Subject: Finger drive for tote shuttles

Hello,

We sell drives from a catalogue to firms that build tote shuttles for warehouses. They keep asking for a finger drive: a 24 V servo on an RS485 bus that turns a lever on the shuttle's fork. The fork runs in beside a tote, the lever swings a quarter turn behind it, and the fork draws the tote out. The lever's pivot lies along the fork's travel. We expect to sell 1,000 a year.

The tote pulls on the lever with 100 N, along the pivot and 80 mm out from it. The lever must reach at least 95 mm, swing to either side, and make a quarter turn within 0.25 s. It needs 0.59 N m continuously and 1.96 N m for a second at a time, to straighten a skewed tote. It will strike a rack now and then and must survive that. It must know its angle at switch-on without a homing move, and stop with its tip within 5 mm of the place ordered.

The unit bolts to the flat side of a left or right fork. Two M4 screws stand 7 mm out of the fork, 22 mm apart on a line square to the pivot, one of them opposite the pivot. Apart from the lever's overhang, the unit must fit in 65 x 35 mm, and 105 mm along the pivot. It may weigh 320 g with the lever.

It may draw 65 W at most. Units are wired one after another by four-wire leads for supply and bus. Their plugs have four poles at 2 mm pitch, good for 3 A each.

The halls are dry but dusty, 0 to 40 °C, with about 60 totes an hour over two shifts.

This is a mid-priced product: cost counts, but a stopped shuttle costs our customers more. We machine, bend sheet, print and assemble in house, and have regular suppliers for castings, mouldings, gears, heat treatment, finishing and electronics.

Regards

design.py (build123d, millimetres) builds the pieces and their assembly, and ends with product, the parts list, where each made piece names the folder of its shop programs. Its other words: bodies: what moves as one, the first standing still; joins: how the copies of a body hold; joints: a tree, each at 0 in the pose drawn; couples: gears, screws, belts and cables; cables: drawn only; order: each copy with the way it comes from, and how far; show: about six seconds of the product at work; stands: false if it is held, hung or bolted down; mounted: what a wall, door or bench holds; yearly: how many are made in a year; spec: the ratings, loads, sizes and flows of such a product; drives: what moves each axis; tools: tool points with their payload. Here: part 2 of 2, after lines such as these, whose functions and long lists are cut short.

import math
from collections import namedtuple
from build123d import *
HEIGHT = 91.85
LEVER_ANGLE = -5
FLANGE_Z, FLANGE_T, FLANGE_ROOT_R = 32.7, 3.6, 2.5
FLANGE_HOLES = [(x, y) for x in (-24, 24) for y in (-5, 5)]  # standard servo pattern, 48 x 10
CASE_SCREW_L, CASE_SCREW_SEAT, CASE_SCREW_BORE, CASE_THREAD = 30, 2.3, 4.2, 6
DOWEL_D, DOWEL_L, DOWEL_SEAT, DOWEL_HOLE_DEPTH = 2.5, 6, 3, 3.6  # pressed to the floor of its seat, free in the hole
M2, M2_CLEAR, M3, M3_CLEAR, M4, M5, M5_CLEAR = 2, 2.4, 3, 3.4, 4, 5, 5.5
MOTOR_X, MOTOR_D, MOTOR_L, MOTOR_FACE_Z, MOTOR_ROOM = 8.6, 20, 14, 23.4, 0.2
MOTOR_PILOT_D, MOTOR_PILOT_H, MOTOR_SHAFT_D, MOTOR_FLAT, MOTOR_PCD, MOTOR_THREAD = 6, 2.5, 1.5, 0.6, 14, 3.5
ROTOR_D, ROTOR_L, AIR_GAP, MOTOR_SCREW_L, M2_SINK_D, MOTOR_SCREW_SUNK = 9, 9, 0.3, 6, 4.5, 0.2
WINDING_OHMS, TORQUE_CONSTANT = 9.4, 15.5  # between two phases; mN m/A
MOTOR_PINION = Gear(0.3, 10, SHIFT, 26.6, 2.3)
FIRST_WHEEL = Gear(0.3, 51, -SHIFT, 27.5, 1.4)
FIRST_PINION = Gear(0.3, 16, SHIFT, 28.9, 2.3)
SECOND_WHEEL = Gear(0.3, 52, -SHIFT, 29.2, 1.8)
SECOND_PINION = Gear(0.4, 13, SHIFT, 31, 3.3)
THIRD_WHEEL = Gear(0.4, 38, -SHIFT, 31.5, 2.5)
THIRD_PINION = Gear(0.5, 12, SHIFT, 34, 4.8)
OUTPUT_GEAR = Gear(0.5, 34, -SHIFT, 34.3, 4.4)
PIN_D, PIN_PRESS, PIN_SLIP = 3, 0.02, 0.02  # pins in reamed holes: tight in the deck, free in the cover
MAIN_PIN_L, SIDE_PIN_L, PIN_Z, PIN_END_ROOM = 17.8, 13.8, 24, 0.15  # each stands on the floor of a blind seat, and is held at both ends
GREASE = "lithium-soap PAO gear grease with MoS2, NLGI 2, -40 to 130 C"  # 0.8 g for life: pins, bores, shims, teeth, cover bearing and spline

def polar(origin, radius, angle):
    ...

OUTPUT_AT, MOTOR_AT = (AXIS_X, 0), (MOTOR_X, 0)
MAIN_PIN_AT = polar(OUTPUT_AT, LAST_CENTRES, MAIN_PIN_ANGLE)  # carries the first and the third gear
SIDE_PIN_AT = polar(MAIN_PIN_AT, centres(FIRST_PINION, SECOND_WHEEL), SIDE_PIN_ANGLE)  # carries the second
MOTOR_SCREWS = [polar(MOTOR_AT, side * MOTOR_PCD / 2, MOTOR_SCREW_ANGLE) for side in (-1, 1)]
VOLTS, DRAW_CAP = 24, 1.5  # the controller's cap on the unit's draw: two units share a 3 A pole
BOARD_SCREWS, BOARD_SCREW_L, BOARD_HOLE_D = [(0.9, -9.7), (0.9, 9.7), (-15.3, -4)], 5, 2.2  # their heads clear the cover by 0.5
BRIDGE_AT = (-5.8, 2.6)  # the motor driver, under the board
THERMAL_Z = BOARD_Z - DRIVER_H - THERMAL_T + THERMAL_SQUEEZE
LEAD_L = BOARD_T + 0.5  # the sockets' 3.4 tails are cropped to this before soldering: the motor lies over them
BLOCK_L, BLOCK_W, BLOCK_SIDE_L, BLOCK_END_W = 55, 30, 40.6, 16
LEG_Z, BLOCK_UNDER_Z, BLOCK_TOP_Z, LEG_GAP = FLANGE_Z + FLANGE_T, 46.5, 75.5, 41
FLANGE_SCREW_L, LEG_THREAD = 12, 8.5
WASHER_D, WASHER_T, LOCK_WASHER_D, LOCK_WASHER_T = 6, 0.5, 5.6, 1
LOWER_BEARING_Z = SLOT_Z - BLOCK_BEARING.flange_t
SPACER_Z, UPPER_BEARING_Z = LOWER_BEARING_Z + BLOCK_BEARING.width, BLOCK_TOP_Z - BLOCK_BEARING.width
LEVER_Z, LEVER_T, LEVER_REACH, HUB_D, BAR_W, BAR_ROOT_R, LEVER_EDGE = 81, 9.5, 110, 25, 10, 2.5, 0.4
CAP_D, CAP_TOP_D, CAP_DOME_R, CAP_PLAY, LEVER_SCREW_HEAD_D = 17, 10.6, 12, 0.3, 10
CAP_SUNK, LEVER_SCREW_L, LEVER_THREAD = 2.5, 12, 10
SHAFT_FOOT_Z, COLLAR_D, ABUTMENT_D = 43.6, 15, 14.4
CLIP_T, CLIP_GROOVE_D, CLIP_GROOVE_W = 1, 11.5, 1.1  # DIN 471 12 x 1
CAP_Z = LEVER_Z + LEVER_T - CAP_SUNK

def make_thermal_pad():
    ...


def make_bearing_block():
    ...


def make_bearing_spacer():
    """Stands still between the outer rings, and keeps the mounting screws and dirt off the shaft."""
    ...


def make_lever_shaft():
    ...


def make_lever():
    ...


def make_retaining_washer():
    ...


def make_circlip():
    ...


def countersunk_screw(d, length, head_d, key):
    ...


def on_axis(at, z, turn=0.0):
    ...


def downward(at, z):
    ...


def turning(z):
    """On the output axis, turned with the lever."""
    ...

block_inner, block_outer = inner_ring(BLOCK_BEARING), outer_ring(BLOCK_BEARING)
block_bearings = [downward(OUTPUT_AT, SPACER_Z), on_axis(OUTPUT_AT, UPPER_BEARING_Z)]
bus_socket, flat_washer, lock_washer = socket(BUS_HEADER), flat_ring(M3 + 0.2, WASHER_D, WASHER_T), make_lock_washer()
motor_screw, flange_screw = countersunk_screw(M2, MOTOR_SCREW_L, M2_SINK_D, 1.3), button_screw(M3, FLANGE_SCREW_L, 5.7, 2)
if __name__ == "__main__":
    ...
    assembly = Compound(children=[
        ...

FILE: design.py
        on_axis(BRIDGE_AT, THERMAL_Z) * make_thermal_pad(),  # Thermal pad-1
        Location((0, 0, LEG_Z)) * make_bearing_block(),  # Bearing block-1
        *[place * block_outer for place in block_bearings],  # Block bearing outer ring
        *[place * block_inner for place in block_bearings],  # Block bearing inner ring
        on_axis(OUTPUT_AT, SPACER_Z) * make_bearing_spacer(),  # Bearing spacer-1
        turning(SHAFT_FOOT_Z) * make_lever_shaft(),  # Lever shaft-1
        on_axis(OUTPUT_AT, LOWER_BEARING_Z - CLIP_T, LEVER_ANGLE + 180) * make_circlip(),  # Circlip-1
        *[downward(at, FLANGE_Z) * flat_washer for at in FLANGE_HOLES],  # Flat washer
        *[downward(at, FLANGE_Z - WASHER_T) * lock_washer for at in FLANGE_HOLES],  # Lock washer
        *[downward(at, FLANGE_Z - WASHER_T - LOCK_WASHER_T) * flange_screw for at in FLANGE_HOLES],  # Flange screw
        turning(LEVER_Z) * make_lever(),  # Lever-1
        turning(CAP_Z) * make_retaining_washer(),  # Retaining washer-1
        turning(HEIGHT) * countersunk_screw(M5, LEVER_SCREW_L, LEVER_SCREW_HEAD_D, 3),  # Lever screw-1
    ])


# ================================================================ the product
def copies(name, count):
    return [f"{name}-{k}" for k in range(1, count + 1)]


def made(folder, material, finish, **more):
    return {"folder": folder, "material": material, "finish": finish, **more}


def bought(name, material, finish, grams, **more):
    return {"bought": name, "material": material, "finish": finish, "grams": grams, **more}


def both_rings(piece, name, outer_grams, inner_grams):
    return {f"{piece} outer ring": bought(name, "bearing steel", "ground steel", outer_grams),
            f"{piece} inner ring": bought(name, "bearing steel", "ground steel", inner_grams)}


def hinge(name, at, z):
    return {"name": name, "type": "hinge", "on": "frame", "moves": name, "at": [*at, z], "axis": [0, 0, 1]}


def mesh(follows, drive, pinion, pinion_gear, wheel_copy, wheel_gear):
    return {"follows": follows, "drive": drive, "ratio": -wheel_gear.teeth / pinion_gear.teeth, "between": [pinion, wheel_copy]}


def put(*names, way, travel):
    return {"put": list(names), "from": way, "travel": travel}


def group(name, first, *steps):
    return {"group": name, "steps": [{"put": first}, *steps]}


def compound_gear(stage):
    return group(f"{stage} gear", [f"{stage} pinion-1"], put(f"{stage} wheel-1", way=DOWN, travel=8)), put(f"@{stage} gear", way=UP, travel=18)


def rings(piece, k=1):
    return f"{piece} outer ring-{k}", f"{piece} inner ring-{k}"


UP, DOWN = [0, 0, 1], [0, 0, -1]
ALUMINIUM, STAINLESS, GEAR_STEEL, TEMPERED_STEEL = "aluminium 6061-T6", "stainless steel 303", "case-hardening steel 16MnCr5", "alloy steel 42CrMo4"
MOTOR = (f"brushless DC motor {MOTOR_D} x {MOTOR_L} with solder pins, Hall sensors and a 10k thermistor in the winding, "  # wound to order
         f"24 V, {WINDING_OHMS} ohm, {TORQUE_CONSTANT} mN m/A, 14000 rpm and 0.13 A unloaded, 7 mN m continuous, 22 mN m for 2 s")
LEVER_TIP = [*polar(polar(OUTPUT_AT, (HUB_D - BAR_W) / 2, LEVER_ANGLE + 90), LEVER_REACH - BAR_W / 2, LEVER_ANGLE), LEVER_Z + LEVER_T / 2]
TOTE_AT = [*polar(polar(OUTPUT_AT, (HUB_D - BAR_W) / 2, LEVER_ANGLE + 90), 80, LEVER_ANGLE), LEVER_Z]

product = {
    "name": "RS485 bus servo with bearing block and lever",
    "yearly": 1000,
    "pieces": {
        "Bottom cover": made("bottom_cover", ALUMINIUM, "black anodised"),
        "Middle case": made("middle_case", ALUMINIUM, "black anodised"),
        "Gear cover": made("gear_cover", ALUMINIUM, "black anodised"),
        "Bearing block": made("bearing_block", ALUMINIUM, "black anodised"),
        "Lever": made("lever", ALUMINIUM, "black anodised"),
        "Lever shaft": made("lever_shaft", STAINLESS, "stainless steel"),
        "Retaining washer": made("retaining_washer", STAINLESS, "stainless steel"),
        "Bearing spacer": made("bearing_spacer", ALUMINIUM, "black anodised"),
        "Output shaft": made("output_shaft", GEAR_STEEL, "steel"),
        "Motor pinion": made("motor_pinion", TEMPERED_STEEL, "steel"),
        "First wheel": made("first_wheel", GEAR_STEEL, "steel"),
        "First pinion": made("first_pinion", GEAR_STEEL, "steel"),
        "Second wheel": made("second_wheel", GEAR_STEEL, "steel"),
        "Second pinion": made("second_pinion", GEAR_STEEL, "steel"),
        "Third wheel": made("third_wheel", GEAR_STEEL, "steel"),
        "Third pinion": made("third_pinion", GEAR_STEEL, "steel"),
        "Magnet holder": made("magnet_holder", "brass C360", "brass"),
        "Control board": made("control_board", "FR4", "green plastic"),
        "Thermal pad": made("thermal_pad", "silicone", "light blue rubber"),
        "Insulating film": made("insulating_film", "PET", "yellow plastic"),
        "Motor stator": bought(MOTOR, "steel and copper", "steel", 16, threads=[
            {"male": False, "d": M2, "pitch": 0.4, "from": [x - MOTOR_X, y, 0], "to": [x - MOTOR_X, y, -MOTOR_THREAD]} for x, y in MOTOR_SCREWS]),
        "Motor rotor": bought(MOTOR, "steel and neodymium", "ground steel", 4.5),
        **both_rings("Deck bearing", "flanged ball bearing MF105ZZ 5 x 10 x 4, clearance MC5", 1, 0.4),
        **both_rings("Cover bearing", "open ball bearing 618/6, 6 x 13 x 3.5, packed with the gear grease", 1.3, 0.6),
        **both_rings("Block bearing", "flanged ball bearing F6801ZZ 12 x 21 x 5, clearance C3", 4.8, 2.2),
        "Main gear pin": bought(f"hardened pin: needle roller NRB {PIN_D} x {MAIN_PIN_L} G2, DIN 5402", "hardened steel, 60 HRC", "ground steel", 0.98),
        "Side gear pin": bought(f"hardened pin: needle roller NRB {PIN_D} x {SIDE_PIN_L} G2, DIN 5402", "hardened steel, 60 HRC", "ground steel", 0.76),
        "Dowel": bought(f"hardened dowel pin {DOWEL_D} m6 x {DOWEL_L}, steel, ISO 8734", "hardened steel, 60 HRC", "ground steel", 0.23),
        "Shim": bought("shim washer 3.1 x 5 x 0.2", "spring steel", "steel", 0.02),
        "Magnet": bought("neodymium disc magnet 6 x 2.5, magnetised across its diameter", "neodymium", "nickel", 0.53),
        "Circlip": bought("shaft circlip DIN 471 12 x 1, groove 11.5 x 1.1", "stainless spring steel", "stainless steel", 0.5, flexible=True),
        "Bus socket": bought(f"socket, 4 pole header 2.0 mm pitch, 3 A, TE HPI 440054-4, tails cropped to {LEAD_L}", "nylon", "white plastic", 0.25),
        "Motor driver": bought("three-phase bridge chip DRV8313PWP, 8 to 60 V, 2.5 A peak, with gate drive, dead time and comparator, HTSSOP-28", "epoxy", "black plastic", 0.12),
        # the M2 screws and the lever screw go in with threadlocker, the flange screws have lock washers
        "Case screw": {"bought": f"ISO4762 M2x{CASE_SCREW_L}", "finish": "blackened steel"},
        "Board screw": {"bought": f"ISO4762 M2x{BOARD_SCREW_L}"},
        "Motor screw": {"bought": f"ISO10642 M2x{MOTOR_SCREW_L}"},
        "Flange screw": {"bought": f"ISO7380 M3x{FLANGE_SCREW_L}", "finish": "nickel"},
        "Flat washer": bought("plain washer M3, small series, ISO 7092, 3.2 x 6 x 0.5", "steel", "nickel", 0.08),
        "Lock washer": bought("spring lock washer M3, DIN 7980, square section, 3.1 x 5.6 x 1", "steel", "nickel", 0.1),
        "Lever screw": bought(f"countersunk socket screw DIN 7991 M5x{LEVER_SCREW_L}", "steel 10.9", "blackened steel", 2.1, threads=[
            {"male": True, "d": M5, "pitch": 0.8, "from": [0, 0, (M5 - LEVER_SCREW_HEAD_D) / 2], "to": [0, 0, -LEVER_SCREW_L]}]),
    },
    "bodies": {
        "frame": ["Middle case-1"],
        "lever": ["Lever-1", "Retaining washer-1", "Lever screw-1", "Lever shaft-1", "Circlip-1", *copies("Block bearing inner ring", 2),
                  "Output shaft-1", "Deck bearing inner ring-1", "Cover bearing inner ring-1", "Magnet holder-1", "Magnet-1"],
        "third gear": ["Third pinion-1", "Third wheel-1"],
        "second gear": ["Second pinion-1", "Second wheel-1"],
        "first gear": ["First pinion-1", "First wheel-1"],
        "rotor": ["Motor rotor-1", "Motor pinion-1"],
    },
    "joins": [
        ["Motor pinion-1", "Motor rotor-1", "glue"],
        *[[f"{stage} wheel-1", f"{stage} pinion-1", "press"] for stage in ("First", "Second", "Third")],  # with retaining compound as well
        *[[pin, "Middle case-1", "press"] for pin in ("Main gear pin-1", "Side gear pin-1", "Dowel-1", "Dowel-2")],
        *[[pin, "Bearing block-1", "press"] for pin in ("Dowel-3", "Dowel-4")],
        ["Deck bearing outer ring-1", "Middle case-1", "press"],
        *[[f"{bearing} inner ring-1", "Output shaft-1", "glue"] for bearing in ("Deck bearing", "Cover bearing")],  # retaining compound
        *[[ring, "Bearing block-1", "press"] for ring in copies("Block bearing outer ring", 2)],
        *[[ring, "Lever shaft-1", "glue"] for ring in copies("Block bearing inner ring", 2)],  # retaining compound; shoulder and circlip carry the pull
        ["Circlip-1", "Lever shaft-1", "snap"],
        ["Magnet holder-1", "Output shaft-1", "press"],
        ["Magnet-1", "Magnet holder-1", "glue"],
        ["Insulating film-1", "Motor stator-1", "glue"],  # self-adhesive
        *[[part, "Control board-1", "solder"] for part in (*copies("Bus socket", 2), "Motor driver-1", "Motor stator-1")],
    ],
    "joints": [
        hinge("lever", OUTPUT_AT, BLOCK_TOP_Z),  # 4096 counts over 360 degrees; no stop, and endless in multi-turn mode
        hinge("third gear", MAIN_PIN_AT, THIRD_PINION.z),
        hinge("second gear", SIDE_PIN_AT, SECOND_PINION.z),
        hinge("first gear", MAIN_PIN_AT, FIRST_PINION.z),
        hinge("rotor", MOTOR_AT, MOTOR_FACE_Z),
    ],
    "couples": [
        mesh("third gear", "lever", "Third pinion-1", THIRD_PINION, "Output shaft-1", OUTPUT_GEAR),
        mesh("second gear", "third gear", "Second pinion-1", SECOND_PINION, "Third wheel-1", THIRD_WHEEL),
        mesh("first gear", "second gear", "First pinion-1", FIRST_PINION, "Second wheel-1", SECOND_WHEEL),
        mesh("rotor", "first gear", "Motor pinion-1", MOTOR_PINION, "First wheel-1", FIRST_WHEEL),
    ],
    # At 65 %, 6.6 mN m give the rated 0.59 N m: 0.56 A, 2.9 W in the winding, 83 rpm.
    # 22 mN m give the peak 1.96 N m: 1.55 A, the controller's limit; 23 W warm the winding by 3 K/s, and a stall is cut off after 2 s or at 120 C.
    "drives": [{"joint": "lever", "by": ["Motor stator-1", "Motor rotor-1"], "rated": 0.59, "peak": 1.96, "speed": 612, "brake": False}],
    "tools": [{"on": "Lever-1", "at": LEVER_TIP, "payload_kg": 0.5}],
    # Rails: 24 V (9 to 25 V; 0.6 A rated, 1.5 A at most) from an outlet of the vehicle with a 3 A fuse, at either bus socket, 3 A a pole.
    #   An electrolytic damps plugging in; the surge diode takes surges and braking at 29 to 42 V, and the chips on this rail bear 60 V.
    #   3.3 V, 120 mA, from the board's step-down converter, for controller, angle sensor, transceiver and Hall sensors.
    # Motor: the driver's six-transistor bridge (2.5 A), through three solder pins. The shunt lies in the bridge's foot and carries the winding's
    #   current; the controller reads it in mid-pulse and holds 1.55 A. At 1.8 A the driver's comparator ends the pulse by the timer's break input.
    #   Should both fail, the locked winding passes 2.4 A.
    #   The controller also shortens the pulses to keep the unit's draw within 1.5 A; the host can lower that cap over the bus.
    # Hall sensors and winding thermistor: four inputs of the controller, through six solder pins.
    # Angle sensor (12 bit) and supply divider are on the board. The motor stands on the board, so there is no lead in the case, and none crosses the joint.
    # No brake, fan or stop button: the host sends torque-off over RS485 or cuts the 24 V.
    "cables": [],
    "order": [
        {"put": ["Middle case-1"]},
        put(*rings("Deck bearing"), way=UP, travel=10),
        put("Main gear pin-1", "Side gear pin-1", "Dowel-1", "Dowel-2", way=UP, travel=10),  # to their floors, with an anvil in the motor's recess
        group("motor", ["Motor stator-1", "Motor rotor-1"], put("Motor pinion-1", way=UP, travel=6), put("Insulating film-1", way=DOWN, travel=5)),
        put("@motor", way=DOWN, travel=28),  # its solder pins toward the output shaft
        put(*copies("Motor screw", 2), way=UP, travel=20),
        put("Shim-1", "Shim-2", way=UP, travel=18) | {"grease": GREASE},  # on the pins, and on each shim and bore as it goes on
        *compound_gear("First"),
        *compound_gear("Second"),
        put("Shim-5", way=UP, travel=14),
        *compound_gear("Third"),
        group("output", ["Output shaft-1"], put(*rings("Cover bearing"), way=UP, travel=12)),
        put("@output", way=UP, travel=30),  # with retaining compound on both journals
        put("Shim-3", "Shim-4", way=UP, travel=16) | {"grease": GREASE},  # on all four meshes, before the cover closes
        put("Gear cover-1", way=UP, travel=24),
        group("magnet", ["Magnet holder-1"], put("Magnet-1", way=DOWN, travel=6)),
        put("@magnet", way=DOWN, travel=16),
        group("board", ["Control board-1"], put("Motor driver-1", *copies("Bus socket", 2), way=DOWN, travel=8)),
        put("@board", way=DOWN, travel=16),  # straight over the motor's pins
        put(*copies("Board screw", 3), way=DOWN, travel=14),  # then the pins are soldered, from the open underside
        group("bottom", ["Bottom cover-1"], put("Thermal pad-1", way=UP, travel=6)),
        put("@bottom", way=DOWN, travel=12),
        put(*copies("Case screw", 4), way=DOWN, travel=36),
        group("block", ["Bearing block-1"], put(*rings("Block bearing", 1), way=DOWN, travel=22), put("Bearing spacer-1", way=UP, travel=26),
              put(*rings("Block bearing", 2), way=UP, travel=10), put("Lever shaft-1", way=UP, travel=36), put("Circlip-1", way=DOWN, travel=16),
              put("Dowel-3", "Dowel-4", way=DOWN, travel=8)),
        put("@block", way=UP, travel=16) | {"grease": GREASE},  # on the spline; the dowels bring the two shafts in line
        *[step for k in range(1, 5) for step in (
            group(f"screw {k}", [f"Flange screw-{k}"], put(f"Lock washer-{k}", way=UP, travel=14), put(f"Flat washer-{k}", way=UP, travel=14)),
            {"put": [f"@screw {k}"], "path": [[0, 0, -14], [math.copysign(10, FLANGE_HOLES[k - 1][0]), 0, 0]]})],
        put("Lever-1", way=UP, travel=12),
        put("Retaining washer-1", way=UP, travel=8),
        put("Lever screw-1", way=UP, travel=16),
    ],
    "show": [
        {"move": {"lever": -90 - LEVER_ANGLE}, "seconds": 1},
        {"move": {"lever": -90 - LEVER_ANGLE}, "seconds": 0.5},
        {"move": {"lever": -LEVER_ANGLE}, "seconds": 1},
        {"move": {"lever": 90 - LEVER_ANGLE}, "seconds": 1},
        {"move": {"lever": 360}, "seconds": 2.5},
    ],
    "stands": False,
    "mounted": ["Bearing block-1"],
    "spec": {
        "grams": 267, "size": [None, BLOCK_W, HEIGHT],
        "volts": VOLTS, "watts": round(VOLTS * DRAW_CAP),  # the most that the controller lets it draw; it takes 14 W at rated torque
        "loads": [{"on": "Lever-1", "newtons": 100, "way": UP, "at": TOTE_AT}, {"joint": "lever", "newton_metres": 1.96}],
    },
}
